**Kick-off: small two-legged desk robot with a screen face**

Our university's embedded-control course needs a robot that walks across a desk and shows moods on its face, for lectures and open days. Students will drive it, stop it, grab it and repair it. We build 2 a year.

**What it must do**
- Walk forward on a dry, flat desk at 15 mm/s or more. It needn't step over anything or balance on one foot.
- Show a dark screen face at least 125 × 85 mm, with two red eyes that change expression and read clearly from 2 m.
- Take its commands by radio from a hand-held wand, which is a separate project.

**Limits**
- No more than 340 mm high, 250 mm wide and 170 mm deep, at any point in its step.
- No more than 1.4 kg without leads.
- Indoors, 15 to 30 °C.

**Power**
- It runs from our bench supplies: 6 V, 15 A on an XT60 connector for the drives, and 5 V, 1 A on a 5.5 × 2.1 mm plug for the logic. Lab rules keep the two circuits electrically separate.
- Mean drive power when walking: 15 W.

**Handling**
- One stop control cuts all drives. Pressing it with 11 N must not tip the robot.
- It survives being snatched up by whatever sticks out of its head (35 N) and having its drive supply pulled out (40 N).
- Students burn out drives. A whole leg must come off with a hand screwdriver while the electronics stay mounted.

**Who makes it**
We have a typical university prototyping workshop: manual and CNC machine tools, sheet-metal and woodworking equipment, a laser cutter, several kinds of 3D printer, casting resins and an electronics bench. Hobby-robotics shops, component distributors, circuit-board houses and general subcontractors supply the rest.

---

## What a step asks of a leg

I size the legs at the 1.4 kg limit, 13.7 N, with all of it on one leg and acting over the hip.

- **Knee:** with a 49 mm thigh swung 30° forward, the knee stands 49 × sin 30° = 24.5 mm ahead of the hip. That asks 13.7 N × 24.5 mm = 0.34 N m.
- **Ankle:** in the stored walking poses a loaded ankle stays within 22 mm of the hip, so 0.30 N m. If the robot tips onto its toes, 58 mm ahead, it is 0.80 N m.
- **Hip:** it bears only what sits off its axis; with the weight 25 mm off, 13.7 N × 25 mm = 0.34 N m.
- **Speed:** the quickest move is the first lift from standing, 54° at the knee in 0.4 s, or 135°/s.

A standard metal-gear servo gives 1.08 N m at stall and 430°/s at 6 V. Its lasting torque isn't published; I take half the 4.8 V stall, 0.46 N m. It covers everything but a long stand on the toes.

## Six axes and a shuffle

| Choice | Taken | Alternative | Why it loses |
|---|---|---|---|
| Axes | Hip, knee and ankle pitch, six servos | Add roll at hips and ankles | Four more 55 g servos bring the estimated 1.15 kg to 1.37 kg before their brackets |
| Drive size | Standard servo | Micro servo, about 0.2 N m at stall | The knee needs 0.34 N m |
| Link support | One side, on the servo's own shaft | Fork with an idler | An extra arm and pivot at each joint, for a shaft that sees about 42 MPa |
| Head structure | Separate floor as chassis | One-piece box | Hip screws would be reached only through the open back, 117 mm deep |

With pitch axes only, the weight can't move over one foot. The step therefore lifts one leg by up to 49(cos 3° − cos 24°) + 65(cos 2° − cos 14°) = 6 mm. The robot rolls onto the other sole's inner edge, while the lifted foot still slides on its outer edge.

That edge lies about 50 mm inboard of the knee and ankle splines. With four fifths of the weight on it, the moment across the shaft is 0.8 × 13.7 N × 50 mm = 0.55 N m. The 5.3 mm spline root with its 3 mm bore has a section modulus of 13 mm³, which gives 42 MPa. C360 brass yields from about 125 MPa; fatigue at the spline's notches is to be tested.

## Threading three servos into each leg

The hip servo lies in a barrel under the head with its output inward, and the thigh hangs on its horn. The knee servo stands in the thigh and the ankle servo lies in the foot, both with outputs outward. Their horn faces share one plane, 62 mm from the robot's middle, so the shin's structure is a flat link 9 mm thick. At stall, its 14 mm waist sees 1,080 N mm ÷ (9 × 14² ÷ 6) = 3.7 MPa, and the sideways 0.55 N m adds 550 ÷ (14 × 9² ÷ 6) = 2.9 MPa.

The armour is a separate shell over the link. Its crown passes the hip housing by about 1 mm, and its skirt passes the foot by 1 mm. Play in the shafts may close either gap, so both need a loaded trial.

Slots 3.5 mm wide in hip housings, thighs and heels let air reach the servos.

## A head that lifts off its electronics

Both hips bolt up under a 2.6 mm ribbed floor, and the board stands on top. The shell drops over them and is held by four screws from below. Two 6.6 mm holes in the board pass the hip screws that lie under it.

The window shows 144 × 99 mm. Two 32 mm LED matrices sit behind it in a black mask. Their 4 mm dot pitch subtends 4 ÷ 2,000 = 2 mrad at 2 m, about seven times what the eye resolves.

The stop rocker is in the roof, 5 mm ahead of the hip axis, so a finger presses the robot onto its feet. Both supplies enter low on the middle of the back, where they steer the walk least.

## Pieces for two robots a year

At this volume no mould pays back, so all the robot's own pieces but the window and the board are filament-printed PLA. Most are shaped to print with their seats upward or flat on the bed.

| Pieces | Material and process | What the process asks |
|---|---|---|
| Head floor, shell, rear cover | PLA, printed | Shell lugs grow at 45° |
| Two bezel halves, eye carrier | PLA, printed face down | One bezel part, turned over, makes both halves |
| Window | 2 mm smoked acrylic, laser cut | Flat outline |
| Ears, pads, tips | PLA, printed | Flat backs; ear stands on its base |
| Hip housings and covers | PLA, printed | Servo pocket opens upward |
| Thighs, covers, trims | PLA, printed | Load runs along the thigh's layers |
| Shin links | PLA, printed solid | Flat, horn seats upward |
| Shin armour and plates | PLA, printed | Armour lies on its outer face |
| Feet, soles, toe tabs | PLA, printed | Foot's supports leave through its open bottom |
| Servo board, 100 × 76 mm | FR4, etched | Holes for hip screws |

Bought parts are the servos, 20 mm disc horns, eye modules, Pico W radio controller, connectors, rocker, screws, wire twist ties and M3 brass inserts, and for the supply leads a 50 mm G-clamp and two cable ties. Inserts go where screws come out for service.

## Two circuits and eighteen servo wires

Six optocouplers carry the servo pulses across the gap between the two grounds. Six stalled servos could draw 6 × 2.5 = 15 A, so the servo rail has a 10 A fuse and each servo its own resettable fuse.

Hip leads go straight up into the head. Knee and ankle leads run up the thigh's rear duct, hang in a slack loop at each joint, and are tied to posts on the floor. The ankle leads are spliced 50 mm longer.

## Building and repairing

1. Centre each servo before its horn goes on.
2. Build the hips, thighs and feet, join them with the shin links, and bolt both legs under the floor.
3. Fit the board, plug in the leads and tie them.
4. Build the face, ears and switch into the shell, and lower it on.
5. Plug up through the open back and close it.
6. Set each joint's zero with a 2 mm pin at knee and ankle and a 3 mm strip above the thigh, then glue on the shin plates.

To remove a leg, take off the rear cover and shell, unplug its three leads, untwist one tie and undo four screws. Covers glued over screws have pry notches.

## Against the brief

| Target | Verdict |
|---|---|
| 15 mm/s | To be tested; 20 to 35 mm/s estimated |
| Face 125 × 85 mm | Met: 144 × 99 mm |
| Eyes read at 2 m | 8 × 8 red dots an eye draw the expressions; to be tested through the smoked window |
| Radio commands | To be tested with the wand |
| 340 × 250 × 170 mm | To be measured with the catch frame, whose crossbars share the 20 mm of depth left; without it and the supply plugs 305 × 221 × 150 mm at the longest reach, and under 315 mm high in a 9° waddle. I must ask the course whether the plugs count |
| 1.4 kg | To be weighed with the catch frame; 1.15 kg estimated without it |
| 15 to 30 °C | To be tested; warm servos sit in PLA |
| Bench supplies, separate circuits | Met: matching inlets, no shared ground; the logic's draw against its 1 A is yet to be measured |
| 15 W mean | To be tested |
| One stop for all drives | Met: the rocker breaks the one 6 V lead that feeds all six servos |
| Stop pressed with 11 N | Missed: the push falls between the feet, but the joints go slack as the drives cut out, and only a catch frame would hold the robot then |
| Lifted with 35 N | To be tested; 35 × 23 ÷ 28.5 = 28 N pulls on an ear's two screws |
| Plug pulled with 40 N | Not shown: a free-standing robot topples first, at about 2.2 N, so its lead needs a coupling that parts sooner, and the fall is to be tested; 20 N at each inlet screw |
| Leg off, electronics mounted | Met: four screws once the shell is off, and a twist tie that undoes by hand, where a cable tie would have to be cut |

These weak spots all stay open, and the last three need a cure before release:
- The robot waddles, by an estimated 9° to each side, and nothing senses its heading. How much drift the course can take is a question not yet answered; too much would call for a heading sensor.
- A lead pulled taut can topple it at about 11.3 N × 36 mm ÷ 182 mm = 2.2 N. So a 50 mm G-clamp comes in the box. It sits on the desk's edge, and both supply leads are looped round its frame and cable-tied there, with slack for the whole walk, so that a snag beyond the clamp can't reach the robot. A pull on the slack itself still topples it, until both leads get a coupling at the robot that parts well below 2 N, as the logic lead pulls higher up.
- The servos have no brakes, so it slumps when stopped. A catch frame must hang from the head's floor through the narrow gap between the feet, with wide crossbars ahead of the toes and behind the heels, so that it also holds the robot sideways. It must clear the desk and the feet in every stored pose and in the 9° waddle. Still to be worked out are the height of its bars, which must also land before the robot topples, and how the slack feet are kept from sliding under them.
- Joint limits are in the controller. The armour meets the foot only about 2° beyond the shin's forward limit, so that limit must come in from 17° towards the 14° that the poses use.

The model still lacks the catch frame and the leads' couplings. The G-clamp and its cable ties, which stay on the desk, aren't drawn.

design.py (build123d, millimetres) builds the pieces and their assembly, and ends with product, the parts list, where each made piece names the folder of its shop programs. Its other words: bodies: what moves as one, the first standing still; joins: how the copies of a body hold; joints: a tree, each at 0 in the pose drawn; cables: drawn only; order: each copy with the way it comes from, and how far; show: about six seconds of the product at work; in_place: wound, tied or threaded where it sits; yearly: how many are made in a year; spec: the ratings, loads, sizes and flows of such a product; drives: what moves each axis; balances: it walks, flies, swims or balances. Part 1 of 2:

FILE: design.py
"""Screen-face desk biped: a printed head on two legs, each with hip, knee and ankle servos."""
import functools
import math

from build123d import *


# Left is +x. In the leg pieces x is the distance from the robot's middle.

# ---- Axes and stance
THIGH_L, SHIN_L = 49, 65
ANKLE_Z = 26
STRIDE, SHIN_LEAN = 8, 8  # left thigh forward, right thigh back; both shins lean back
HIP_Z = ANKLE_Z + SHIN_L * math.cos(math.radians(SHIN_LEAN)) + THIGH_L * math.cos(math.radians(STRIDE))
HIP_SWING, KNEE_SWING, ANKLE_SWING = 30, (-20, 45), 25  # hip and knee from a straight leg, ankle from the stance

# ---- Printing and fastening
WALL, PLAY, LEAD_IN = 2, 0.2, 0.5
PILOT_D, PILOT_DEPTH, PILOT_LEAD_IN, CLEAR_D, HEAD_ROOM_D, BOSS_D = 2.3, 9, 0.3, 3.4, 6.4, 7
SCREW_HEAD_D, SCREW_HEAD_H, WASHER_HEAD_D = 5.5, 2.4, 6.5
TAPPER_D, TAPPER_L, LONG_TAPPER_L, TAPPER_GRIP = 2.9, 9.5, 13, 6  # grip: two diameters of thread in the plastic
SINK_D, SUNK = 6.4, 0.2
INSERT_D, INSERT_L, INSERT_DEPTH, INSERT_BOSS = 4, 5.7, 7.5, 8  # M3 heat-set inserts, where screws come out for service
WIDE_CLEAR_D = 3.8  # for screws far apart, whose distance scatters by 0.6 between two prints
PRY_W, PRY_DEPTH, PRY_REACH = 4, 1.5, 2.5  # a small screwdriver gets under what is hot-glued over screws
SETTING_D = 2.2  # two such holes take a 2 mm pin when their joint stands at zero
AIR_W = 3.5  # slots that cool the servos
PLUG_WAY = (10, 7)  # a servo plug passes
CORE_D, LEAD_BEND = 1.3, 5.7  # one core of a flat lead, and the radius of the middle one at its tightest

# ---- Standard-size servo (MG996R) and its 25-tooth disc horn; z = 0 under the tabs
SERVO_W, SERVO_NOSE, SERVO_TAIL = 19.7, -10.2, 30.5
SERVO_BOTTOM, SERVO_DECK, SERVO_HUMP, SERVO_TOP = -26.6, 7.4, 9.2, 10.4
SERVO_MID = (SERVO_NOSE + SERVO_TAIL) / 2
TAB_SPAN, TAB_W, TAB_T, TAB_HOLE_D, TAB_PITCH = 54, 18.5, 2.5, 4.3, (10, 48.5)
TAB_HOLES = [(i * TAB_PITCH[0] / 2, SERVO_MID + j * TAB_PITCH[1] / 2) for j in (-1, 1) for i in (-1, 1)]
GROMMET_W, GROMMET_L, GROMMET_H, GROMMET_Z = 4.4, 3, 3.6, -22.8
SPLINE_D, SPLINE_ROOT_D, SPLINE_TEETH, SPLINE_TOP, SHAFT_FOOT = 5.9, 5.3, 25, 16.3, 2
HORN_D, HORN_T, HORN_HUB_D, HORN_HUB_Z, HORN_FACE, HORN_PCD = 20, 2.5, 9, 12.9, 17.9, 14
HORN_HOLES = [(HORN_PCD / 2 * math.cos(a), HORN_PCD / 2 * math.sin(a)) for a in map(math.radians, (45, 135, 225, 315))]
POCKET_PLAY = 0.3
POCKET_HALF, POCKET_NOSE, POCKET_TAIL = SERVO_W / 2 + POCKET_PLAY, SERVO_NOSE - POCKET_PLAY, SERVO_TAIL + POCKET_PLAY
TAB_NOSE, TAB_TAIL = (SERVO_MID + s * ((TAB_PITCH[1] + WASHER_HEAD_D) / 2 + POCKET_PLAY) for s in (-1, 1))
# the groove beside the pocket takes the grommet and the lead's whole bend while the servo slides in
GROOVE_HALF, GROOVE_END = GROMMET_W / 2 + POCKET_PLAY, SERVO_NOSE - GROMMET_L - LEAD_BEND - CORE_D / 2
HIP_SEAT, LEG_SEAT = 38.4, 44.1  # where the tabs bear: hip; knee and ankle
HIP_HORN, LEG_HORN = HIP_SEAT - HORN_FACE, LEG_SEAT + HORN_FACE

# ---- Head; z = 0 at its middle
HEAD_W, HEAD_H, HEAD_FRONT, HEAD_BACK, HEAD_CHAMFER = 174, 130, -60, 57, 4.5
HIP_DROP = 30
HEAD_Z = HIP_Z + HIP_DROP + HEAD_H / 2
HEAD_WALL = 1.8
HEAD_SEAM_Z = -44.5
BEZEL_W, BEZEL_H, BEZEL_FRONT, BEZEL_BACK, BEZEL_R, BEZEL_EDGE = 180, 138, -67.5, -58.5, 6.5, 1.2
VIEW_W, VIEW_H, BEVEL, SEAM = 144, 99, 5.5, 0.4
BEVEL_LAND = 0.6  # the bevel ends on a land and not on a knife edge
WINDOW_W, WINDOW_H, WINDOW_T, WINDOW_R, WINDOW_PLAY, WINDOW_GAP = 151, 106, 2, 2, 0.3, 0.5
WINDOW_Y = HEAD_FRONT - WINDOW_PLAY
BEZEL_GROOVES, GROOVE_DEPTH = [((6.5, 116), [(82, 0)]), ((41, 7), [(37, -59.8), (37, 59.8)])], 6
FACE_SCREWS = [(x, z) for x in (-62, -12, 12, 62) for z in (-58.5, 58.5)]
FLANGE_Y = HEAD_FRONT + WALL
FLOOR_W, FLOOR_T = 160, 2.6
FLOOR_Z = -HEAD_H / 2 + FLOOR_T
FLOOR_RIBS, FLOOR_RIB_T, FLOOR_RIB_H = (-20, 8.5, 21.5, 48.5), 3, 4.5
LUG_X, LUG_H, LUG_L, REAR_LUG, EAR_LUG = 71.5, 10, 17, (9, 11), (6, 10)
REAR_LIP_T, REAR_LIP_H, REAR_LIP_L, REAR_LIP_Z = 3, 5, 44, 28.5
FLOOR_SCREWS = [(x, y) for x in (-75.5, 75.5) for y in (-48, 44)]
REAR_SCREWS_IN_SHELL = [(x, z) for x in (-80.5, 80.5) for z in (-57.5, 0, 57.5)]
REAR_SCREWS_IN_FLOOR = [(x, -57.5) for x in (-32, 32)]  # they take the pull of the supply plug
REAR_SCREWS = REAR_SCREWS_IN_SHELL + REAR_SCREWS_IN_FLOOR
EYE_X, EYE_Z, MATRIX, DOT_PITCH, DOT_D = 26.5, 7.5, 32, 4, 3
MATRIX_T, MATRIX_FACE, EYE_BOARD_Y, EYE_BOARD_L, PCB_T = 7, -59.6, -48, 52, 1.6
EYE_HOLES, EYE_PORTS = [(-12, -31.5), (12, -31.5)], (-24, 11)
CARRIER_W, CARRIER_H, CARRIER_T, CARRIER_COLLAR = 151, 124, 1.6, 3
EAR_Y, EAR_R, EAR_TIP_R, EAR_COLLAR, EAR_H = -1, 28.5, 13, 8, 23
EAR_WALL, EAR_SCREW_Y, EAR_FLOOR = 3.2, 5, 2.5
TIP_D, TIP_T, TIP_SEAT = 22.4, 1.6, 1.2
PAD_ENDS, PAD_RISE, PAD_SEAT = [(4.5, 10.5, 1.4), (15.3, 7, 1)], 1.8, 2  # each end: way up the cone, half width, bow
EAR_SLOPE = math.atan2(EAR_H - EAR_COLLAR, EAR_R - EAR_TIP_R)

# ---- Electrics in the head
BOARD_W, BOARD_L, BOARD_R, BOARD_Y, BOARD_RISE = 100, 76, 2, -8, 7
BOARD_HOLES = [(x, y) for x in (-45.5, 45.5) for y in (-33.5, 33.5)]
PIN_PITCH, PIN_W, PIN_GRIP, PAD_D, SOLDER_H = 2.54, 0.64, 0.03, 1.8, 0.4
PICO_AT, PICO_SIZE, PICO_RISE = (24, -18), (51, 21, 1), 2.5
SERVO_PORTS = [(x, 18.5) for x in range(-25, 26, 10)]
DRIVER_HOLE_D = 6.6  # a hip screw and its driver pass the board
EYE_PORT, LOGIC_PORT, POWER_PORT = (-EYE_X, -33), (-44.5, -20), (-45, 22)
HEADER_T, HEADER_W, PIN_UP, PLUG_T, PLUG_H, WIRE_DEPTH = 3.3, 5.8, 7.5, 4.85, 12.9, 8  # Molex KK 254 header and crimp housing
POWER_BODY, POWER_PITCH, POWER_PIN_D, POWER_H, POWER_NOSE, POWER_GRIP = (5.2, 10.2), 5, 2, 8, 5.5, 7  # XT30 board plug and its socket
POWER_PINS, POWER_HOLE_D = [(0, s * POWER_PITCH / 2) for s in (-1, 1)], 1.8  # 6 V, ground
BLADE, BLADE_PITCH, SWITCH_DEPTH, SLEEVE = (0.8, 4.8, 6.1), 7, 11, (4, 7.5, 16)  # the switch's 4.8 mm tabs and their insulated receptacles
SWITCH_Y = -5  # in the roof, over the centre of mass: a finger presses the robot onto its feet
INLET_Z, JACK_Z = -52, -36  # low on the middle of the back, so that the supply leads don't steer the walk
INLET_FLANGE, INLET_BODY, INLET_PITCH, INLET_BOSS_H = (34, 16, 2.5), (16, 8.5, 12), 25, 5.4  # XT60E panel plug
SWITCH_HOLE, JACK_HOLE_D = (19.4, 13.1), 8.3  # 21 x 15 rocker, 5.5 x 2.1 jack with M8 neck
VENT, VENTS = (3, 30), [(x, 35) for x in range(-42, 43, 7)]

# ---- Hip housing and cover; origin on the hip axis
BARREL_IN, BARREL_OUT, BARREL_R, BARREL_FRONT = 32.5, 67, 29, -25.5
BARREL_FLAT = 15.5
# sections: x, half depth, half height of the flats, half height
BARREL = [(BARREL_IN, -BARREL_FRONT, BARREL_FLAT - 1, 25), (36.5, -BARREL_FRONT, BARREL_FLAT, BARREL_R), (60.5, -BARREL_FRONT, BARREL_FLAT, BARREL_R), (BARREL_OUT, 22, 11, 25)]
BARREL_END = HIP_SEAT - SERVO_BOTTOM + 0.4
BARREL_ROOM = [(BARREL_IN, 20, 14, 22.5), (BARREL_IN + 1, 20, 14, 22.5), (38.5, 23.5, 14.5, 27), (60, 23.5, 14.5, 27), (BARREL_END, 20, 11, 23.5)]
HIP_BLOCK = [(-13, HIP_DROP), (-16, 15), (0, -12.5), (32.8, -12.5), (32.8, HIP_DROP)]
PANEL_X, PANEL_BASE, PANEL_TOP, PANEL_Y, PANEL_RIM = 48.5, (23, 2 * BARREL_FLAT - 1), (13.5, 22.6), -30, 1.2
HIP_SCREWS, HIP_RIBS = [(39, 2), (39, 35), (60, 2), (60, 28.5)], (2, 28.5)
TAIL_BOSS_X = (49, 58)
DRIVER_HOLES = [(s * HIP_SCREWS[0][0], HIP_SCREWS[0][1] - BOARD_Y) for s in (-1, 1)]
HIP_KEY = (52, BARREL_OUT, 12.5, 17.5)
HIP_AIR_L, HIP_AIR_UNDER, HIP_AIR_BEHIND = (16, 11), [(51, y) for y in (8.5, 14.5, 20.5)], [(49.5, z) for z in (15.5, 21.5)]
HIP_LEAD, LEG_LEAD, LEG_LEAD_HOLE = (59.5, -7), (18, 42), (12, 9)  # holes in the head's floor
TIE_POST, TIE_Z, TIE_W, TIE_T, TIE_NOTCH = (8.6, 4, 12), 6, 4, 1, 0.6  # the leg's leads are tied to a post behind their hole
TIE_Y = LEG_LEAD[1] + LEG_LEAD_HOLE[1] / 2
HIP_LEAD_WAY = [(BARREL_END, POCKET_NOSE), (BARREL_END, -21.2), (58, -21.2), (49, POCKET_NOSE)]
CAP_SCREWS = [(-6, 17), (6, -17)]
CAP_SEAT = BARREL_OUT + TAPPER_GRIP - TAPPER_L
CAP = [(0, 0), (21.5, 0), (21.5, 5.5), (20, 7), (19.2, 7), (18.7, 7.5), (0, 7.5)]
ARC, ARC_GAP = [(21, 0), (27, 0), (27, 1.5), (23.5, 5), (21, 5)], 17.6

# ---- Thigh; origin on the hip axis
THIGH_IN, THIGH_NECK, THIGH_HALF, THIGH_TOP, THIGH_CHIN, THIGH_END, THIGH_EDGE = 13.5, 26.8, 23, 27, -77.5, -86.5, 2.5
THIGH_SIDE = [(-9, THIGH_TOP), (-THIGH_HALF, 19), (-THIGH_HALF, THIGH_CHIN), (-11, THIGH_END), (11, THIGH_END), (THIGH_HALF, THIGH_CHIN), (THIGH_HALF, 19), (9, THIGH_TOP)]
THIGH_FRONT = [(THIGH_IN, THIGH_TOP), (THIGH_IN, THIGH_END), (46, THIGH_END), (48, THIGH_CHIN), (44.5, -27.5), (35.5, -27.5), (THIGH_NECK, -18), (THIGH_NECK, THIGH_TOP)]
DUCT = [(THIGH_IN, 15), (THIGH_IN, -74), (43.5, -74), (41, -33), (28, -33), (24.8, -29), (24.8, 15)]
DUCT_IN, DUCT_OUT = 12.2, 21
KNEE_LEAD_WAY = [(THIGH_IN, -THIGH_L - POCKET_NOSE), (31.5, -THIGH_L - POCKET_NOSE), (22.5, -25.5), (THIGH_IN, -25.5)]
THIGH_AIR_L, THIGH_AIR, THIGH_PRY_Z = 19, [(28.5, z) for z in (-56, -62, -68)], -40
KNEE_SETTING = (16.5, -20)  # from the knee axis, through armour and thigh
THIGH_FACET, THIGH_FACET_DEPTH = 6, 0.6
COVER_X, COVER_SLANT, COVER_SKIN, COVER_CREASE_Y = 7, 2.5, 1.4, 18
TRIM_T, BLADE_T = 1.4, 4
TRIM = [(43.5, -73), (36, -53), (36.5, -29), (25, -18), (24.5, 14.5), (11, 14.5), (16.5, -4), (20, -53), (15, -73)]
TRIM_EYES = [[(38, -69.7), (31.3, -55), (24.5, -55), (20, -69.7)], [(22.3, -1.5), (22.3, 11), (15.3, 11), (20.3, -1.5)]]
BLADE_BASE = [(36, -53), (36.5, -29), (25, -18), (24.7, -4), (16.5, -4), (20, -53)]
BLADE_TOP = [(34, -49.5), (34.8, -29.8), (23.7, -19), (23.3, -6.5), (18.2, -6.5), (21.8, -49.5)]

# ---- Shin; origin on the ankle axis, z toward the knee
ARMOUR_SKIRT, ARMOUR_OUT, ARMOUR_TOP = 72, 73.2, 79
SHIN_IN, LINK_SEAT, LINK_OUT, LINK_R = 59, 65.5, 68, 12  # the heads of the horn screws bear at LINK_SEAT
LINK_WAIST = [(LINK_R, 8), (7, 17), (7, 23), (LINK_R, 29)]
LINK_BROW = [(LINK_OUT, SHIN_L + 10), (LINK_OUT, ARMOUR_TOP), (LINK_OUT - 4, ARMOUR_TOP)]  # bevel under the armour's crown
ARMOUR_HALF = [(12.5, ARMOUR_TOP), (23.7, 69.7), (26.4, 50), (33.3, 44.8), (31, 22.7)]
ARMOUR_LUG = [(-23, 17.8), (-13, 22.7)]
ARMOUR_ARCH = [(-13, 22.7), (-4, 25.4), (12, 28.2), (26, 34.6), (35, 34.6), (35, 15), (-13, 15)]
ARMOUR_RELIEF = [(-13, 22.7), (-23, 20.8), (-31.4, 25.9), (-33, 15), (-13, 15)]
ARMOUR_CROWN = [(ARMOUR_OUT, 67.5), (ARMOUR_SKIRT, 68.5), (70.2, 69), (69.4, 70), (69.4, 75), (68.4, ARMOUR_TOP), (ARMOUR_OUT, ARMOUR_TOP)]
ARMOUR_CHEEK, CHEEK_BEVEL = [(26.5, 50.5), (22.5, 55), (22.5, 67.5), (20.5, 70), (17, ARMOUR_TOP)], (10, 5)  # bevel beside the plate: its line on the outer face; depth and width
ARMOUR_SCREWS, CLIP_Z, PLATE_PRY_Z = [(0, 33), (0, 50)], 41, 58
ANKLE_SETTING_X, ANKLE_SETTING_DEPTH = 64.5, 4  # from below, through the sole into the link
PLATE_Z, PLATE_BASE, PLATE_TOP, PLATE_T = 45, (43.4, 44.6), (39.4, 40), 4.3
RIB_Z, RIB_H, RIB_T, RIB_REACH = (24.7, 33.7, 42.7), 4, 1.6, (29.5, 30.5, 31.5)

# ---- Foot; origin on the floor under the ankle axis
FOOT_IN, FOOT_OUT, TOE_Y, HEEL_Y, TOE_H, FOOT_H, FOOT_SLOPE, FOOT_EDGE = 8, 71, -58, 40, 12.6, 49.3, 36, 4.5
FOOT_X = (FOOT_IN + FOOT_OUT) / 2
FOOT_WALL = 1.8
SOLE_T, SOLE_EDGE = 3, 1.7  # the sole parts from the foot along a seam, so that the servo goes in
FOOT_PLAN = [(18, TOE_Y), (61, TOE_Y), (FOOT_OUT, -45.5), (FOOT_OUT, HEEL_Y), (20, HEEL_Y), (FOOT_IN, 25), (FOOT_IN, -45.5)]
CREST_Y = TOE_Y + (FOOT_H - TOE_H) / math.tan(math.radians(FOOT_SLOPE))
# the heel falls away to clear the thigh over the ankle's range
FOOT_SIDE = [(TOE_Y, 0), (HEEL_Y, 0), (HEEL_Y, 39), (25, 41), (8, FOOT_H), (CREST_Y, FOOT_H), (TOE_Y, TOE_H)]
ROLL_AT, ROLL_R, ROLL_L, STUB_R, STUB_L, STUB_EDGE = (-32, 27.5), 13, 26, 10.5, 48, 4
INSTEP, INSTEP_T = [(-13, 40), (13, 40), (18.4, 46), (18.4, 59), (-23, 59), (-27, 55.5)], 2.8
TOE_TAB, TOE_TAB_H, TOE_TAB_AT, TOE_TAB_SEAT = (12, 15.5), (3.8, 5.8), 9, 0.6
FLANK, FLANK_DEPTH = [(32, 34), (22, 36.5), (-4, 38.5), (2, 31.5), (-12, 15), (-27, 24), (-22.5, 7.5), (14, 6), (19.5, 22), (26, 22)], 0.6
FLANK_BAND, FLANK_BAND_DEPTH = [(-4, 38.5), (-15, 38.5), (-27, 24), (-12, 15), (2, 31.5)], 0.3
ANKLE_PAD, ANKLE_PAD_AT, ANKLE_PAD_H = (30, 11), (37, -0.5), 1.2
HEEL_AIR_L, HEEL_AIR = 20, [(x, 22) for x in range(26, 57, 6)]
SHIN_SLOT, LEAD_SLOT = (SHIN_IN - 1, LINK_OUT + 1, -14.5, 23.5), (54.5, SHIN_IN, -7, 21)
SOLE_SCREWS = [(13, -40), (66, -40), (13, 19), (66, 34.5)]
POST_T, BUTTRESS, RIM_H, RIM_T = 10, 12, 2.5, 1.4

SUB, CUT = Mode.SUBTRACT, Mode.INTERSECT
LOW, HIGH = (Align.CENTER, Align.CENTER, Align.MIN), (Align.CENTER, Align.CENTER, Align.MAX)
SLOPE = Plane((FOOT_X, TOE_Y, TOE_H), x_dir=(1, 0, 0), z_dir=(0, -math.sin(math.radians(FOOT_SLOPE)), math.cos(math.radians(FOOT_SLOPE))))
PAD_PLANE = Plane((EAR_R, 0, EAR_COLLAR), x_dir=(-math.cos(EAR_SLOPE), 0, math.sin(EAR_SLOPE)), z_dir=(math.sin(EAR_SLOPE), 0, math.cos(EAR_SLOPE))).offset(-PAD_SEAT)
COVER_PLANE = Plane((COVER_X, 0, 0), x_dir=(0, 1, 0), z_dir=(math.cos(math.radians(COVER_SLANT)), 0, math.sin(math.radians(COVER_SLANT))))


# ---- Sketch planes, sketches and cutters
def side(x):
    """Coordinates (y, z); extrudes toward +x."""
    return Plane.YZ.offset(x)


def front(y):
    """Coordinates (x, z); extrudes toward -y."""
    return Plane.XZ.offset(-y)


def level(z):
    """Coordinates (x, y); extrudes upward."""
    return Plane.XY.offset(z)


def outline(plane, points, inset=0):
    with BuildSketch(plane) as sketch:
        Polygon(*points, align=None)
        if inset:
            offset(amount=-inset, kind=Kind.INTERSECTION)
    return sketch.sketch


def span(plane, u0, u1, v0, v1):
    return outline(plane, [(u0, v0), (u1, v0), (u1, v1), (u0, v1)])


def plates(plane, w, h, at=((0, 0),), r=0):
    with BuildSketch(plane) as sketch:
        with Locations(*at):
            RectangleRounded(w, h, r) if r else Rectangle(w, h)
    return sketch.sketch


def discs(plane, d, at=((0, 0),)):
    with BuildSketch(plane) as sketch:
        with Locations(*at):
            Circle(d / 2)
    return sketch.sketch


def pilots(plane, at, depth, d=PILOT_D):
    """Pilot holes for tapping screws or inserts, with their lead-in on the plane."""
    with BuildPart() as holes:
        extrude(discs(plane, d, at), depth)
        for point in at:
            loft([discs(plane, d + 2 * PILOT_LEAD_IN, [point]), discs(plane.offset(math.copysign(PILOT_LEAD_IN, depth)), d, [point])])
    return holes.part


def crease(plane, u, v):
    """Section of a fine V-groove along a face at (u, v)."""
    return outline(plane, [(u - SEAM, v), (u, v - SEAM), (u + SEAM, v), (u, v + SEAM)])


def mouth(plane, u0, u1, v0, v1, inward):
    """The lead-in of a square pocket that runs from the plane along (1) or against (-1) its normal."""
    with BuildPart() as funnel:
        loft([span(plane, u0 - LEAD_IN, u1 + LEAD_IN, v0 - LEAD_IN, v1 + LEAD_IN), span(plane.offset(inward * LEAD_IN), u0, u1, v0, v1)])
    return funnel.part


def spline(plane, more=0):
    """The servo's 25-tooth output spline."""
    radii = [SPLINE_D / 2 + more, SPLINE_ROOT_D / 2 + more] * SPLINE_TEETH
    return outline(plane, [(r * math.cos(k * math.pi / SPLINE_TEETH), r * math.sin(k * math.pi / SPLINE_TEETH)) for k, r in enumerate(radii)])


def horn_seat(x, depth, z=0):
    """Half section of the seat that centres a horn, with its lead-in; depth runs from the horn's face to the mouth."""
    r, rim = HORN_D / 2 + PLAY, x + depth
    return outline(Plane.XZ, [(x, z), (x, z + r), (rim - math.copysign(LEAD_IN, depth), z + r), (rim, z + r + LEAD_IN), (rim, z)])


def barrel_section(x, depth, flat, height):
    with BuildSketch(side(x)) as sketch:
        with BuildLine():
            for s in (-1, 1):
                Line((s * depth, -s * flat), (s * depth, s * flat))
                ThreePointArc((s * depth, s * flat), (0, s * height), (-s * depth, s * flat))
        make_face()
    return sketch.sketch


def head_section(y, inset=0):
    w, h, c = HEAD_W / 2, HEAD_H / 2, HEAD_CHAMFER
    return outline(front(y), [(w - c, -h), (w, c - h), (w, h - c), (w - c, h), (c - w, h), (-w, h - c), (-w, c - h), (c - w, -h)], inset)


def pad_outline(plane, more=0):
    """An ear pad: its ends run round the cone."""
    with BuildSketch(plane) as sketch:
        with BuildLine():
            for u, half, bow in PAD_ENDS:
                ThreePointArc((u, -half), (u - bow, 0), (u, half))
            for s in (-1, 1):
                Line(*[(u, s * half) for u, half, _ in PAD_ENDS])
        make_face()
        if more:
            offset(amount=more, kind=Kind.INTERSECTION)
    return sketch.sketch


def mirrored(left):
    with BuildPart() as right:
        add(mirror(left, Plane.YZ, mode=Mode.PRIVATE))
    return right.part


# ---- Head
def make_head_shell():
    inner_x, inner_z = HEAD_W / 2 - HEAD_WALL, HEAD_H / 2 - HEAD_WALL

    def lug(s, width, y, length):
        """Runs forward from y, and out into the wall at 45 degrees so that it prints without support."""
        return [(s * inner_x, y), (s * (inner_x - width), y), (s * (inner_x - width), y - length), (s * inner_x, y - length - width)]

    with BuildPart() as shell:
        extrude(head_section(HEAD_BACK), HEAD_BACK - HEAD_FRONT)
        extrude(head_section(HEAD_BACK, HEAD_WALL), HEAD_BACK - FLANGE_Y, mode=SUB)
        extrude(plates(front(FLANGE_Y), VIEW_W + 3, VIEW_H + 3, r=WINDOW_R), WALL, mode=SUB)
        # lugs for the floor and the rear cover, and pads behind the ears
        for s in (-1, 1):
            extrude(outline(level(FLOOR_Z), lug(s, inner_x - LUG_X, HEAD_BACK, LUG_L)), LUG_H)
            extrude(span(level(FLOOR_Z), s * LUG_X, s * inner_x, FLANGE_Y, FLANGE_Y + LUG_L), LUG_H)
            for z in (inner_z, LUG_H / 2):
                extrude(outline(level(z), lug(s, REAR_LUG[0], HEAD_BACK, REAR_LUG[1])), -LUG_H)
            extrude(outline(level(0), lug(s, EAR_LUG[0], EAR_Y + EAR_LUG[1], 2 * EAR_LUG[1])), BOSS_D / 2 + LEAD_IN, both=True)
        extrude(head_section(HEAD_BACK), HEAD_BACK - HEAD_FRONT, mode=CUT)
        for s in (-1, 1):
            extrude(crease(front(HEAD_BACK), s * HEAD_W / 2, HEAD_SEAM_Z), HEAD_BACK - HEAD_FRONT, mode=SUB)
        # openings for the stop switch and the floor, and holes for inserts and screws
        extrude(plates(level(HEAD_H / 2), *SWITCH_HOLE[::-1], [(0, SWITCH_Y)]), -HEAD_WALL, mode=SUB)
        extrude(span(level(FLOOR_Z), -FLOOR_W / 2 - PLAY, FLOOR_W / 2 + PLAY, FLANGE_Y, HEAD_BACK), -FLOOR_T, mode=SUB)
        add(pilots(level(FLOOR_Z), FLOOR_SCREWS, INSERT_DEPTH, INSERT_D), mode=SUB)
        add(pilots(front(HEAD_BACK), REAR_SCREWS_IN_SHELL, INSERT_DEPTH, INSERT_D), mode=SUB)
        extrude(discs(front(FLANGE_Y), CLEAR_D, FACE_SCREWS), WALL, mode=SUB)
        for s in (-1, 1):
            add(pilots(side(s * HEAD_W / 2), [(EAR_Y - EAR_SCREW_Y, 0), (EAR_Y + EAR_SCREW_Y, 0)], -s * PILOT_DEPTH), mode=SUB)
    return shell.part


def make_bezel_half():
    glass_y = WINDOW_Y - WINDOW_T
    with BuildPart() as bezel:
        extrude(plates(front(BEZEL_BACK), BEZEL_W, BEZEL_H, r=BEZEL_R), BEZEL_BACK - BEZEL_FRONT)
        chamfer(bezel.faces().sort_by(Axis.Y)[0].edges(), BEZEL_EDGE)
        extrude(plates(front(glass_y), VIEW_W, VIEW_H), BEVEL_LAND, mode=SUB)
        loft([plates(front(BEZEL_FRONT), VIEW_W + 2 * BEVEL, VIEW_H + 2 * BEVEL), plates(front(glass_y - BEVEL_LAND), VIEW_W, VIEW_H)], mode=SUB)
        # rebates for the window and the shell's rim, grooves and pilot holes
        extrude(plates(front(BEZEL_BACK), WINDOW_W + 2 * WINDOW_GAP, WINDOW_H + 2 * WINDOW_GAP, r=WINDOW_R), BEZEL_BACK - glass_y, mode=SUB)
        extrude(head_section(BEZEL_BACK, -PLAY), BEZEL_BACK - HEAD_FRONT, mode=SUB)
        loft([head_section(BEZEL_BACK, -PLAY - LEAD_IN), head_section(BEZEL_BACK - LEAD_IN, -PLAY)], mode=SUB)
        for size, at in BEZEL_GROOVES:
            extrude(plates(front(HEAD_FRONT), *size, at, r=1), GROOVE_DEPTH, mode=SUB)
        add(pilots(front(HEAD_FRONT), FACE_SCREWS, HEAD_FRONT - BEZEL_FRONT - 1), mode=SUB)
        # the seam between the halves
        split(bisect_by=Plane.YZ, keep=Keep.TOP)
        cut_edges = [edge for face in bezel.faces().group_by(Axis.X)[0] for edge in face.edges()]
        chamfer([edge for edge in cut_edges if edge.center().Y < glass_y - 1 or abs(edge.center().Z) > BEZEL_H / 2 - PLAY], SEAM)
    return bezel.part


def make_window():
    with BuildPart() as window:
        extrude(plates(Plane.XY, WINDOW_W, WINDOW_H, r=WINDOW_R), WINDOW_T)
    return window.part


def make_eye_carrier():
    # a black mask behind the window that holds both eye modules
    back, half, eyes = FLANGE_Y + CARRIER_T, MATRIX / 2 + POCKET_PLAY, [(-EYE_X, EYE_Z), (EYE_X, EYE_Z)]
    posts = [(x + u, z + v) for x, z in eyes for u, v in EYE_HOLES]
    with BuildPart() as carrier:
        extrude(plates(front(back), CARRIER_W, CARRIER_H), CARRIER_T)
        corners = [(i * CARRIER_W / 2, j * CARRIER_H / 2) for i in (-1, 1) for j in (-1, 1)]
        extrude(plates(front(back), CARRIER_W - 2 * LUG_X + 1, 2 * LUG_H, corners), CARRIER_T, mode=SUB)
        extrude(plates(front(back), MATRIX + 2 * WALL, MATRIX + 2 * WALL, eyes, r=1), -CARRIER_COLLAR)
        extrude(discs(front(back), BOSS_D, posts), back - EYE_BOARD_Y)
        extrude(plates(front(FLANGE_Y), 2 * half, 2 * half, eyes), -CARRIER_T - CARRIER_COLLAR, mode=SUB)
        for x, z in eyes:
            add(mouth(front(back + CARRIER_COLLAR), x - half, x + half, z - half, z + half, 1), mode=SUB)
        add(pilots(front(EYE_BOARD_Y), posts, PILOT_DEPTH), mode=SUB)
        extrude(discs(front(back), CLEAR_D, FACE_SCREWS), CARRIER_T, mode=SUB)
    return carrier.part


def make_head_floor():
    # the chassis: both hips hang under it and the board stands on it
    posts = [(x, y + BOARD_Y) for x, y in BOARD_HOLES]
    (_, deep, high), notch_top = TIE_POST, TIE_Z + TIE_W + PLAY
    tie_post = [(0, 0), (deep, 0), (deep, TIE_Z), (deep - TIE_NOTCH, TIE_Z), (deep - TIE_NOTCH, notch_top), (deep, notch_top + TIE_NOTCH), (deep, high), (0, high)]
    with BuildPart() as floor:
        extrude(span(level(FLOOR_Z), -FLOOR_W / 2, FLOOR_W / 2, FLANGE_Y + PLAY, HEAD_BACK - PLAY), -FLOOR_T)
        extrude(plates(level(FLOOR_Z), 2 * (LUG_X - WALL), FLOOR_RIB_T, [(0, y) for y in FLOOR_RIBS]), FLOOR_RIB_H)
        extrude(discs(level(FLOOR_Z), BOSS_D, posts), BOARD_RISE)
        add(pilots(level(FLOOR_Z + BOARD_RISE), posts, -BOARD_RISE - FLOOR_T), mode=SUB)
        for x, z in REAR_SCREWS_IN_FLOOR:
            extrude(span(front(HEAD_BACK), x - INSERT_BOSS / 2, x + INSERT_BOSS / 2, -HEAD_H / 2, z + INSERT_BOSS / 2 + LEAD_IN), INSERT_DEPTH + WALL)
        add(pilots(front(HEAD_BACK), REAR_SCREWS_IN_FLOOR, INSERT_DEPTH, INSERT_D), mode=SUB)
        for s in (-1, 1):
            x0, x1, y0, y1 = HIP_KEY
            key_way = (*sorted([s * (x0 - PLAY), s * (x1 + PLAY)]), y0 - PLAY, y1 + PLAY)
            extrude(span(level(FLOOR_Z), *key_way), -FLOOR_T, mode=SUB)
            add(mouth(level(FLOOR_Z - FLOOR_T), *key_way, 1), mode=SUB)
            extrude(discs(level(FLOOR_Z), CLEAR_D, [(s * x, y) for x, y in HIP_SCREWS]), -FLOOR_T, mode=SUB)
            extrude(plates(level(FLOOR_Z), *PLUG_WAY, [(s * HIP_LEAD[0], HIP_LEAD[1])], r=1.5), -FLOOR_T, mode=SUB)
            extrude(outline(side(s * LEG_LEAD[0]), [(TIE_Y + y, FLOOR_Z + z) for y, z in tie_post]), TIE_POST[0] / 2, both=True)
            way = [(s * LEG_LEAD[0], LEG_LEAD[1])]
            extrude(plates(level(FLOOR_Z), *LEG_LEAD_HOLE, way, r=1.5), -FLOOR_T, mode=SUB)
            loft([plates(level(FLOOR_Z - FLOOR_T), *[size + 2 for size in LEG_LEAD_HOLE], way, r=2.5), plates(level(FLOOR_Z - FLOOR_T + 1.2), *LEG_LEAD_HOLE, way, r=1.5)], mode=SUB)
        extrude(discs(level(FLOOR_Z), WIDE_CLEAR_D, FLOOR_SCREWS), -FLOOR_T, mode=SUB)
    return floor.part


def make_rear_cover():
    # carries both supply sockets
    out, lip = HEAD_BACK + WALL, PLAY + REAR_LIP_T / 2
    inlet_posts = [(s * INLET_PITCH / 2, INLET_Z) for s in (-1, 1)]
    with BuildPart() as cover:
        extrude(head_section(out), WALL)
        chamfer(cover.faces().sort_by(Axis.Y)[-1].edges(), 1)
        extrude(plates(front(HEAD_BACK), 2 * (LUG_X - WALL), REAR_LIP_T, [(0, HEAD_H / 2 - HEAD_WALL - lip), (0, FLOOR_Z + lip)]), REAR_LIP_H)
        extrude(plates(front(HEAD_BACK), REAR_LIP_T, REAR_LIP_L, [(i * (HEAD_W / 2 - HEAD_WALL - lip), j * REAR_LIP_Z) for i in (-1, 1) for j in (-1, 1)]), REAR_LIP_H)
        extrude(plates(front(HEAD_BACK), INSERT_BOSS + 2 * LEAD_IN, LUG_H, REAR_SCREWS_IN_FLOOR), REAR_LIP_H, mode=SUB)
        chamfer(cover.edges().group_by(Axis.Y)[0], 0.4)
        extrude(discs(front(HEAD_BACK), BOSS_D, inlet_posts), INLET_BOSS_H)
        add(pilots(front(out), inlet_posts, WALL + INLET_BOSS_H), mode=SUB)
        extrude(plates(front(out), INLET_BODY[0] + 2 * PLAY, INLET_BODY[1] + 2 * PLAY, [(0, INLET_Z)]), WALL, mode=SUB)
        extrude(discs(front(out), JACK_HOLE_D, [(0, JACK_Z)]), WALL, mode=SUB)
        extrude(plates(front(out), *VENT, VENTS, r=1.4), WALL, mode=SUB)
        extrude(discs(front(out), WIDE_CLEAR_D, REAR_SCREWS), WALL, mode=SUB)
    return cover.part


def make_ear():
    screws = [(-EAR_SCREW_Y, 0), (EAR_SCREW_Y, 0)]
    inner_r, roof = EAR_R - WALL, EAR_H - TIP_SEAT - 1.6
    shrink = EAR_WALL / math.sin(EAR_SLOPE)
    room = [(0, 0), (inner_r, 0), (inner_r, EAR_COLLAR - (shrink - WALL) * math.tan(EAR_SLOPE)), (EAR_R - shrink - (roof - EAR_COLLAR) / math.tan(EAR_SLOPE), roof), (0, roof)]
    web = [(r and r + 0.5, z) for r, z in room]
    with BuildPart() as ear:
        revolve(outline(Plane.XZ, [(0, 0), (EAR_R, 0), (EAR_R, EAR_COLLAR), (EAR_TIP_R, EAR_H), (0, EAR_H)]), Axis.Z)
        # hollow, with a web and a column for the two screws under the tip disc
        revolve(outline(Plane.XZ, room), Axis.Z, mode=SUB)
        extrude(plates(Plane.XY, 2 * EAR_TIP_R, 9.4, r=3), roof)
        for s in (-1, 1):
            extrude(outline(side(0), [(s * r, z) for r, z in web]), 0.6, both=True)
        extrude(discs(level(EAR_H), TIP_D + 2 * PLAY), -TIP_SEAT, mode=SUB)
        extrude(discs(level(EAR_FLOOR), HEAD_ROOM_D, screws), EAR_H, mode=SUB)
        extrude(discs(Plane.XY, CLEAR_D, screws), EAR_FLOOR, mode=SUB)
        # notch at the back that reaches under the tip disc
        extrude(span(level(EAR_H), EAR_SCREW_Y, EAR_R, -PRY_W / 2, PRY_W / 2), -TIP_SEAT - PRY_DEPTH, mode=SUB)
        for turn in range(0, 360, 90):
            extrude(Rot(Z=turn) * pad_outline(PAD_PLANE, PLAY), 2 * PAD_SEAT, mode=SUB)
    return ear.part


def make_ear_pad():
    grow = PAD_RISE / math.sin(EAR_SLOPE)
    with BuildPart() as pad:
        extrude(pad_outline(Plane.XY), PAD_SEAT + 2 * PAD_RISE)
        fillet(pad.edges().filter_by(Axis.Z), 1)
        with Locations(PAD_PLANE.location.inverse()):
            Cone(EAR_R + grow + EAR_COLLAR / math.tan(EAR_SLOPE), EAR_TIP_R + grow, EAR_H, align=LOW, mode=CUT)
    return pad.part


def make_ear_tip():
    with BuildPart() as tip:
        Cylinder(TIP_D / 2, TIP_T, align=LOW)
        chamfer(tip.edges().filter_by(GeomType.CIRCLE), 0.3)
    return tip.part


# ---- Hip
@functools.cache
def make_hip_housing_left():
    length, cradle = BARREL_OUT - BARREL_IN, POCKET_HALF + 1.8
    with BuildPart() as room:
        loft([barrel_section(*row) for row in BARREL_ROOM], ruled=True)
        extrude(span(side(BARREL_IN), 0, HIP_RIBS[1], 0, HIP_DROP - WALL), BARREL_END - BARREL_IN)
        extrude(span(side(BARREL_IN), BARREL_FRONT, 40, -cradle, cradle), length, mode=SUB)
        for y in HIP_RIBS:
            extrude(span(side(BARREL_IN), y - INSERT_BOSS / 2, y + INSERT_BOSS / 2, 0, HIP_DROP), length, mode=SUB)
    with BuildPart() as housing:
        loft([barrel_section(*row) for row in BARREL], ruled=True)
        extrude(outline(side(BARREL_IN), HIP_BLOCK), length)
        loft([plates(front(BARREL_FRONT), *PANEL_BASE, [(PANEL_X, 0)]), plates(front(PANEL_Y), *PANEL_TOP, [(PANEL_X, 0)])])
        recess = [PANEL_TOP[0] - 2 * PANEL_RIM, PANEL_TOP[1] - 2 * PANEL_RIM]
        loft([plates(front(PANEL_Y), *recess, [(PANEL_X, 0)]), plates(front(PANEL_Y + 0.7), recess[0] - 1.4, recess[1] - 1.4, [(PANEL_X, 0)])], mode=SUB)
        # boss for the servo's rear tab and a hip screw, and key into the head's floor
        tail = [(BARREL_IN, POCKET_TAIL), (TAIL_BOSS_X[1], POCKET_TAIL), (TAIL_BOSS_X[0], TAB_TAIL + WALL), (BARREL_IN, TAB_TAIL + WALL)]
        extrude(outline(level(HIP_BLOCK[2][1]), tail), HIP_DROP - HIP_BLOCK[2][1])
        extrude(span(level(HIP_DROP), *HIP_KEY), FLOOR_T - PLAY)
        # rooms, servo pocket and the lead's way up into the head
        add(room.part, mode=SUB)
        extrude(span(side(BARREL_IN), TAB_NOSE, TAB_TAIL, -POCKET_HALF, POCKET_HALF), HIP_SEAT - BARREL_IN, mode=SUB)
        extrude(span(side(HIP_SEAT), POCKET_NOSE, POCKET_TAIL, -POCKET_HALF, POCKET_HALF), BARREL_END - HIP_SEAT, mode=SUB)
        add(mouth(side(HIP_SEAT), POCKET_NOSE, POCKET_TAIL, LEAD_IN - POCKET_HALF, POCKET_HALF - LEAD_IN, 1), mode=SUB)
        add(mouth(side(BARREL_IN), TAB_NOSE, TAB_TAIL, -POCKET_HALF, POCKET_HALF, 1), mode=SUB)
        extrude(span(side(BARREL_IN), GROOVE_END, POCKET_NOSE, -GROOVE_HALF, GROOVE_HALF), BARREL_END - BARREL_IN, mode=SUB)
        extrude(outline(level(-GROOVE_HALF), HIP_LEAD_WAY), GROOVE_HALF + cradle + 0.5, mode=SUB)
        extrude(plates(level(HIP_DROP), *PLUG_WAY, [HIP_LEAD], r=1.5), -10, mode=SUB)
        add(pilots(side(HIP_SEAT), [(v, u) for u, v in TAB_HOLES], PILOT_DEPTH), mode=SUB)
        add(pilots(level(HIP_DROP), HIP_SCREWS, -INSERT_DEPTH, INSERT_D), mode=SUB)
        extrude(discs(side(CAP_SEAT), BOSS_D, CAP_SCREWS), BARREL_END - CAP_SEAT)
        extrude(discs(side(CAP_SEAT), CLEAR_D, CAP_SCREWS), BARREL_OUT - CAP_SEAT, mode=SUB)
        # air comes in from below, reaches both broad sides of the servo and leaves at the back
        extrude(plates(level(-BARREL_R), HIP_AIR_L[0], AIR_W, HIP_AIR_UNDER, r=1), BARREL_R + cradle + 1, mode=SUB)
        extrude(plates(front(TAB_TAIL + WALL), HIP_AIR_L[1], AIR_W, HIP_AIR_BEHIND, r=1), TAB_TAIL + WALL - HIP_RIBS[1] + INSERT_BOSS, mode=SUB)
    return housing.part


def make_hip_housing_right():
    return mirrored(make_hip_housing_left())


def make_hip_cover():
    with BuildPart() as cover:
        revolve(outline(Plane.XZ, ARC), Axis.Z)
        Box(2 * BARREL_R, ARC_GAP, 10, align=LOW, mode=SUB)
        revolve(outline(Plane.XZ, CAP), Axis.Z)
        # pilot holes for either side
        add(pilots(Plane.XY, [(s * y, z) for y, z in CAP_SCREWS for s in (-1, 1)], TAPPER_GRIP + 0.6), mode=SUB)
    return cover.part


# ---- Thigh
@functools.cache
def make_thigh_left():
    knee, depth = -THIGH_L, LEG_SEAT - THIGH_IN
    with BuildPart() as thigh:
        extrude(outline(side(THIGH_IN), THIGH_SIDE), 40)
        extrude(outline(front(0), THIGH_FRONT), THIGH_HALF, both=True, mode=CUT)
        for s in (-1, 1):
            bevel = [(-THIGH_FACET, 1), (-THIGH_FACET, 0), (THIGH_FACET_DEPTH - THIGH_EDGE, -THIGH_FACET_DEPTH), (1, -THIGH_EDGE - 1), (1, 1)]
            corner = lambda x: [(x + u, s * (THIGH_HALF + v)) for u, v in bevel]
            loft([outline(level(z), corner(x)) for x, z in ((48.4, THIGH_END), THIGH_FRONT[4])], mode=SUB)
        # raised fields that set the trim in its place
        for points in TRIM_EYES:
            extrude(outline(front(-THIGH_HALF), points, PLAY), 0.5)
        # room to swing under the hip housing
        swing = math.hypot(BARREL_FRONT, BARREL_FLAT) + 1
        extrude(discs(side(BARREL_IN - 1.2), 2 * swing), 20, mode=SUB)
        extrude(span(side(BARREL_IN - 1.2), 0, THIGH_HALF, -swing, 0), 20, mode=SUB)
        extrude(span(side(THIGH_NECK), 0, THIGH_HALF, -26, 0), 20, mode=SUB)
        # seat of the hip horn
        revolve(horn_seat(HIP_HORN, THIGH_NECK - HIP_HORN), Axis.X, mode=SUB)
        extrude(discs(side(THIGH_IN), CLEAR_D, HORN_HOLES), HIP_HORN - THIGH_IN, mode=SUB)
        extrude(discs(side(THIGH_IN), HEAD_ROOM_D), HIP_HORN - THIGH_IN, mode=SUB)
        # pocket of the knee servo
        extrude(span(side(THIGH_IN), -POCKET_HALF, POCKET_HALF, knee - POCKET_TAIL, knee - POCKET_NOSE), depth, mode=SUB)
        extrude(span(side(LEG_SEAT), -POCKET_HALF - LEAD_IN, POCKET_HALF + LEAD_IN, THIGH_END, knee - GROOVE_END), 5, mode=SUB)
        extrude(span(side(THIGH_IN), -GROOVE_HALF, GROOVE_HALF, knee - POCKET_NOSE, knee - GROOVE_END), depth, mode=SUB)
        add(mouth(side(LEG_SEAT), -POCKET_HALF, POCKET_HALF, knee - POCKET_TAIL, knee - POCKET_NOSE, -1), mode=SUB)
        add(pilots(side(LEG_SEAT), [(u, knee - v) for u, v in TAB_HOLES], -PILOT_DEPTH), mode=SUB)
        # two ducts; the rear one takes the knee and ankle leads
        for y in (-DUCT_IN, DUCT_OUT):
            extrude(outline(front(y), DUCT), DUCT_OUT - DUCT_IN, mode=SUB)
        extrude(outline(front(DUCT_IN), KNEE_LEAD_WAY), DUCT_IN + GROOVE_HALF, mode=SUB)
        extrude(plates(side(38), *PLUG_WAY[::-1], [((DUCT_IN + DUCT_OUT) / 2, knee + 3)], r=1.5), 12, mode=SUB)
        extrude(span(side(THIGH_IN), DUCT_OUT, THIGH_HALF, -1, 9), PLUG_WAY[0] - 1, mode=SUB)
        # air slots from the back to both broad sides of the servo, setting hole of the knee, and notch to prise the cover off
        extrude(plates(front(THIGH_HALF), THIGH_AIR_L, AIR_W, THIGH_AIR, r=1), THIGH_HALF + DUCT_IN + 1, mode=SUB)
        extrude(discs(side(LEG_SEAT - WALL), SETTING_D, [(KNEE_SETTING[0], knee + KNEE_SETTING[1])]), 10, mode=SUB)
        extrude(plates(side(THIGH_IN), 2 * PRY_REACH, PRY_W, [(THIGH_HALF, THIGH_PRY_Z)]), PRY_DEPTH, mode=SUB)
    return thigh.part


def make_thigh_right():
    return mirrored(make_thigh_left())


def make_thigh_cover():
    """The thigh's slanted inner side, lying on its outer face."""
    lay, depth = COVER_PLANE.location.inverse(), 10
    with BuildPart() as cover:
        extrude(lay * outline(side(THIGH_IN), THIGH_SIDE), -depth)
        split(bisect_by=Plane.XY, keep=Keep.TOP)
        chamfer(cover.faces().sort_by(Axis.Z)[0].edges(), 1.6)
        for s in (-1, 1):
            extrude(crease(front(THIGH_TOP + 1), s * COVER_CREASE_Y, 0), THIGH_TOP - THIGH_END + 2, mode=SUB)
        # hollow over the horn's screws, with pegs that enter the ducts
        with BuildPart(mode=SUB):
            extrude(lay * outline(side(THIGH_IN), THIGH_SIDE, WALL), -depth)
            split(bisect_by=level(COVER_SKIN), keep=Keep.TOP)
        with BuildPart() as pegs:
            places = [(s * (DUCT_IN + DUCT_OUT) / 2, z) for s in (-1, 1) for z in (DUCT[0][1] - WALL, DUCT[1][1] + WALL)]
            extrude(lay * plates(side(THIGH_IN + 2.5), DUCT_OUT - DUCT_IN - 2 * PLAY, 2 * (WALL - PLAY), places, r=1), -depth - 2.5)
            chamfer([edge for peg in pegs.solids() for edge in peg.faces().sort_by(Axis.Z)[-1].edges()], LEAD_IN)
            split(bisect_by=level(COVER_SKIN), keep=Keep.TOP)
    return cover.part


@functools.cache
def make_thigh_trim_left():
    with BuildPart() as trim:
        extrude(outline(front(-THIGH_HALF), TRIM), TRIM_T)
        loft([outline(front(-THIGH_HALF - TRIM_T), BLADE_BASE), outline(front(-THIGH_HALF - BLADE_T), BLADE_TOP)], ruled=True)
        for points in TRIM_EYES:
            extrude(outline(front(-THIGH_HALF), points), TRIM_T, mode=SUB)
    return trim.part


def make_thigh_trim_right():
    return mirrored(make_thigh_trim_left())

# ---- Shin
def make_shin_link():
    # joins the knee horn to the ankle horn
    thickness = LINK_OUT - SHIN_IN
    with BuildPart() as link:
        with BuildSketch(side(SHIN_IN)):
            SlotCenterPoint((0, SHIN_L / 2), (0, SHIN_L), 2 * LINK_R)
        extrude(amount=thickness)
        for s in (-1, 1):
            extrude(outline(side(SHIN_IN), [(s * y, z) for y, z in LINK_WAIST]), thickness, mode=SUB)
        chamfer(link.faces().sort_by(Axis.X)[-1].edges(), LEAD_IN)
        extrude(outline(front(0), LINK_BROW), LINK_R, both=True, mode=SUB)
        for z in (0, SHIN_L):
            revolve(horn_seat(LEG_HORN, SHIN_IN - LEG_HORN, z), Axis((0, 0, z), (1, 0, 0)), mode=SUB)
            holes = [(u, z + v) for u, v in HORN_HOLES]
            extrude(discs(side(SHIN_IN), CLEAR_D, holes), thickness, mode=SUB)
            extrude(discs(side(LINK_SEAT), HEAD_ROOM_D - PLAY, holes), LINK_OUT - LINK_SEAT, mode=SUB)
            extrude(discs(side(SHIN_IN), HEAD_ROOM_D, [(0, z)]), thickness, mode=SUB)
        add(pilots(side(LINK_OUT), ARMOUR_SCREWS, -thickness), mode=SUB)
        # setting hole of the ankle, and clip for the ankle lead
        extrude(discs(level(-LINK_R), SETTING_D, [(ANKLE_SETTING_X, 0)]), ANKLE_SETTING_DEPTH, mode=SUB)
        extrude(plates(side(SHIN_IN), 8, 5, [(0, CLIP_Z)]), -3.6)
        extrude(plates(side(SHIN_IN), 4.6, 5, [(0, CLIP_Z)]), -2.4, mode=SUB)
        extrude(plates(side(SHIN_IN), 2.4, 5, [(0, CLIP_Z)]), -3.6, mode=SUB)
    return link.part


@functools.cache
def make_shin_armour_left():
    profile = [*ARMOUR_HALF, *ARMOUR_LUG[::-1], *[(-y, z) for y, z in ARMOUR_HALF[::-1]]]
    with BuildPart() as armour:
        extrude(outline(side(SHIN_IN), profile), ARMOUR_OUT - SHIN_IN)
        flanks = [e for e in armour.faces().sort_by(Axis.X)[-1].edges() if abs(e.center().Y) > 15 and e.center().Z > 19]
        chamfer(flanks, ARMOUR_OUT - ARMOUR_SKIRT)
        extrude(outline(front(0), ARMOUR_CROWN), 40, both=True, mode=SUB)
        for s in (-1, 1):
            cheek = [*ARMOUR_CHEEK, (40, ARMOUR_TOP), (40, ARMOUR_CHEEK[0][1])]
            extrude(outline(side(ARMOUR_OUT), [(s * y, z) for y, z in cheek]), math.hypot(*CHEEK_BEVEL), dir=(-CHEEK_BEVEL[0], s * CHEEK_BEVEL[1], 0), mode=SUB)
        # arch over the foot and relief over the end of its roll
        extrude(outline(side(SHIN_IN), ARMOUR_ARCH), ARMOUR_SKIRT - SHIN_IN, mode=SUB)
        loft([outline(side(SHIN_IN), ARMOUR_RELIEF), outline(side(SHIN_IN + 6), [(y, z - 3) for y, z in ARMOUR_RELIEF])], ruled=True, mode=SUB)
        # groove for the link
        with BuildPart(mode=SUB):
            with BuildSketch(side(SHIN_IN)):
                SlotCenterPoint((0, SHIN_L / 2), (0, SHIN_L), 2 * (LINK_R + PLAY))
            extrude(amount=LINK_OUT - SHIN_IN)
            extrude(outline(front(0), [(x, z + POCKET_PLAY) for x, z in LINK_BROW]), 2 * LINK_R, both=True, mode=SUB)
        extrude(discs(side(LINK_OUT), CLEAR_D, ARMOUR_SCREWS), ARMOUR_OUT - LINK_OUT, mode=SUB)
        # setting hole of the knee under the plate, and notch to prise the plate off
        extrude(discs(side(SHIN_IN), SETTING_D, [(KNEE_SETTING[0], SHIN_L + KNEE_SETTING[1])]), ARMOUR_OUT - SHIN_IN, mode=SUB)
        extrude(plates(side(ARMOUR_OUT), 2 * PRY_REACH, PRY_W, [(PLATE_BASE[0] / 2, PLATE_PRY_Z)]), -PRY_DEPTH, mode=SUB)
    return armour.part


def make_shin_armour_right():
    return mirrored(make_shin_armour_left())


def make_shin_plate():
    middle = [(0, PLATE_Z)]
    with BuildPart() as plate:
        extrude(plates(side(ARMOUR_OUT), *PLATE_BASE, middle, r=1.5), RIB_T)
        loft([plates(side(ARMOUR_OUT + RIB_T), *PLATE_BASE, middle, r=1.5), plates(side(ARMOUR_OUT + PLATE_T), *PLATE_TOP, middle, r=1)], ruled=True)
        for z, reach in zip(RIB_Z, RIB_REACH):
            extrude(plates(side(ARMOUR_OUT), 2 * reach, RIB_H, [(0, z)]), RIB_T)
        # the heads of the armour's screws set the plate in its place
        with Locations(*[Location((ARMOUR_OUT, y, z), (0, -90, 0)) for y, z in ARMOUR_SCREWS]):
            CounterSinkHole(SCREW_HEAD_D / 2 + PLAY, SCREW_HEAD_D / 2 + PLAY + LEAD_IN, SCREW_HEAD_H + PLAY, 90)
    return plate.part


# ---- Foot
def foot_body(inset):
    """The foot's wedge, or the room in it."""
    x0, x1, top, c = FOOT_IN, FOOT_OUT, FOOT_H, FOOT_EDGE
    with BuildPart() as body:
        extrude(outline(level(SOLE_T), FOOT_PLAN, inset), FOOT_H)
        extrude(outline(side(x0), FOOT_SIDE, inset), x1 - x0, mode=CUT)
        extrude(outline(front(HEEL_Y), [(x0, 0), (x1, 0), (x1, top - c), (x1 - c, top), (x0 + c, top), (x0, top - c)], inset), HEEL_Y - TOE_Y, mode=CUT)
    return body.part


def roll_section(inset):
    a, b, r, q, c, z = ROLL_L / 2 - inset, STUB_L / 2 - inset, ROLL_R - inset, STUB_R - inset, STUB_EDGE, ROLL_AT[1]
    half = [(b, 0), (b, q - c), (b - c, q), (a, q), (a, r - 0.8), (a - 0.8, r)]
    return outline(front(ROLL_AT[0]), [(FOOT_X + u, z + v) for u, v in half + [(-u, v) for u, v in half[::-1]]])


@functools.cache
def make_foot_left():
    roll_axis = Axis((0, *ROLL_AT), (1, 0, 0))
    with BuildPart() as foot:
        add(foot_body(0))
        revolve(roll_section(0), roll_axis)
        loft([outline(SLOPE, INSTEP), outline(SLOPE.offset(INSTEP_T), INSTEP, 1.2)], ruled=True)
        extrude(outline(SLOPE.offset(INSTEP_T), INSTEP, 2.8), -0.5, mode=SUB)
        loft([plates(level(FOOT_H), *ANKLE_PAD, [ANKLE_PAD_AT]), plates(level(FOOT_H + ANKLE_PAD_H), *[size - 4 for size in ANKLE_PAD], [ANKLE_PAD_AT])])
        extrude(outline(side(FOOT_OUT), FLANK), -FLANK_DEPTH, mode=SUB)
        extrude(outline(side(FOOT_OUT), FLANK_BAND), -FLANK_BAND_DEPTH, mode=SUB)
        extrude(plates(SLOPE.offset(-TOE_TAB_SEAT), TOE_TAB[0] + 2 * PLAY, TOE_TAB[1] + 2 * PLAY, [(0, TOE_TAB_AT)]), 6, mode=SUB)
        # hollow, with a slot for the shin, air slots in the heel and four bosses
        add(foot_body(FOOT_WALL), mode=SUB)
        revolve(roll_section(FOOT_WALL), roll_axis, mode=SUB)
        for slot in (SHIN_SLOT, LEAD_SLOT):
            extrude(span(level(ANKLE_Z), *slot), FOOT_H, mode=SUB)
        extrude(plates(front(HEEL_Y), AIR_W, HEEL_AIR_L, HEEL_AIR, r=1), FOOT_WALL, mode=SUB)
        extrude(discs(level(SOLE_T), BOSS_D + 0.6, SOLE_SCREWS), PILOT_DEPTH + 2)
        add(pilots(level(SOLE_T), SOLE_SCREWS, PILOT_DEPTH + 2), mode=SUB)
    return foot.part


def make_foot_right():
    return mirrored(make_foot_left())


@functools.cache
def make_sole_left():
    """Closes the foot and carries the ankle servo."""
    low, high, post = ANKLE_Z - POCKET_HALF, ANKLE_Z + TAB_W / 2, LEG_SEAT - POST_T
    with BuildPart() as sole:
        extrude(outline(Plane.XY, FOOT_PLAN), SOLE_T)
        chamfer([e for e in sole.faces().sort_by(Axis.Z)[0].edges() if e.center().Y > -40], SOLE_EDGE)
        # rim that centres the foot
        extrude(outline(level(SOLE_T), FOOT_PLAN, FOOT_WALL + PLAY), RIM_H)
        chamfer(sole.edges().group_by(Axis.Z)[-1], LEAD_IN)
        extrude(outline(level(SOLE_T), FOOT_PLAN, FOOT_WALL + PLAY + RIM_T), RIM_H, mode=SUB)
        extrude(discs(level(SOLE_T), BOSS_D + 3, SOLE_SCREWS), RIM_H, mode=SUB)
        # two posts, a saddle and buttresses for the servo
        extrude(span(side(post), TAB_NOSE, TAB_TAIL, SOLE_T, high), POST_T)
        extrude(span(side(post), POCKET_NOSE, POCKET_TAIL, low, high), POST_T, mode=SUB)
        extrude(span(side(post), POCKET_NOSE, POCKET_TAIL, SOLE_T, low), POST_T - WALL, mode=SUB)
        for y in (POCKET_NOSE - 4, POCKET_TAIL + WALL):
            extrude(outline(front(y), [(post - BUTTRESS, SOLE_T), (LEG_SEAT + BUTTRESS, SOLE_T), (LEG_SEAT, low), (post, low)]), WALL)
        add(mouth(level(high), post - 1, LEG_SEAT + 1, POCKET_NOSE, POCKET_TAIL, -1), mode=SUB)
        add(pilots(side(LEG_SEAT), [(v, ANKLE_Z + u) for u, v in TAB_HOLES], -POST_T), mode=SUB)
        # guide for the ankle's setting pin
        extrude(discs(level(SOLE_T), SETTING_D + 2 * RIM_T, [(ANKLE_SETTING_X, 0)]), ANKLE_Z - LINK_R - WALL - SOLE_T)
        extrude(discs(Plane.XY, SETTING_D, [(ANKLE_SETTING_X, 0)]), ANKLE_Z, mode=SUB)
        with Locations(*[Location((x, y, 0), (180, 0, 0)) for x, y in SOLE_SCREWS]):
            CounterSinkHole(CLEAR_D / 2, SINK_D / 2, SOLE_T, 90)
    return sole.part


def make_sole_right():
    return mirrored(make_sole_left())


def make_toe_tab():
    with BuildPart() as tab:
        y = TOE_TAB[1] / 2
        extrude(outline(side(0), [(-y, 0), (y, 0), (y, TOE_TAB_H[1]), (-y, TOE_TAB_H[0])]), TOE_TAB[0] / 2, both=True)
        chamfer(tab.faces().sort_by(Axis.Z)[-1].edges(), 0.8)
    return tab.part


# ---- Board and bought parts
def make_servo_board():
    with BuildPart() as board:
        extrude(plates(Plane.XY, BOARD_W, BOARD_L, r=BOARD_R), PCB_T)
        extrude(discs(Plane.XY, 3.2, BOARD_HOLES), PCB_T, mode=SUB)
        extrude(discs(Plane.XY, DRIVER_HOLE_D, DRIVER_HOLES), PCB_T, mode=SUB)
        extrude(discs(Plane.XY, POWER_HOLE_D, [(POWER_PORT[0] + x, POWER_PORT[1] + y) for x, y in POWER_PINS]), PCB_T, mode=SUB)
    return board.part
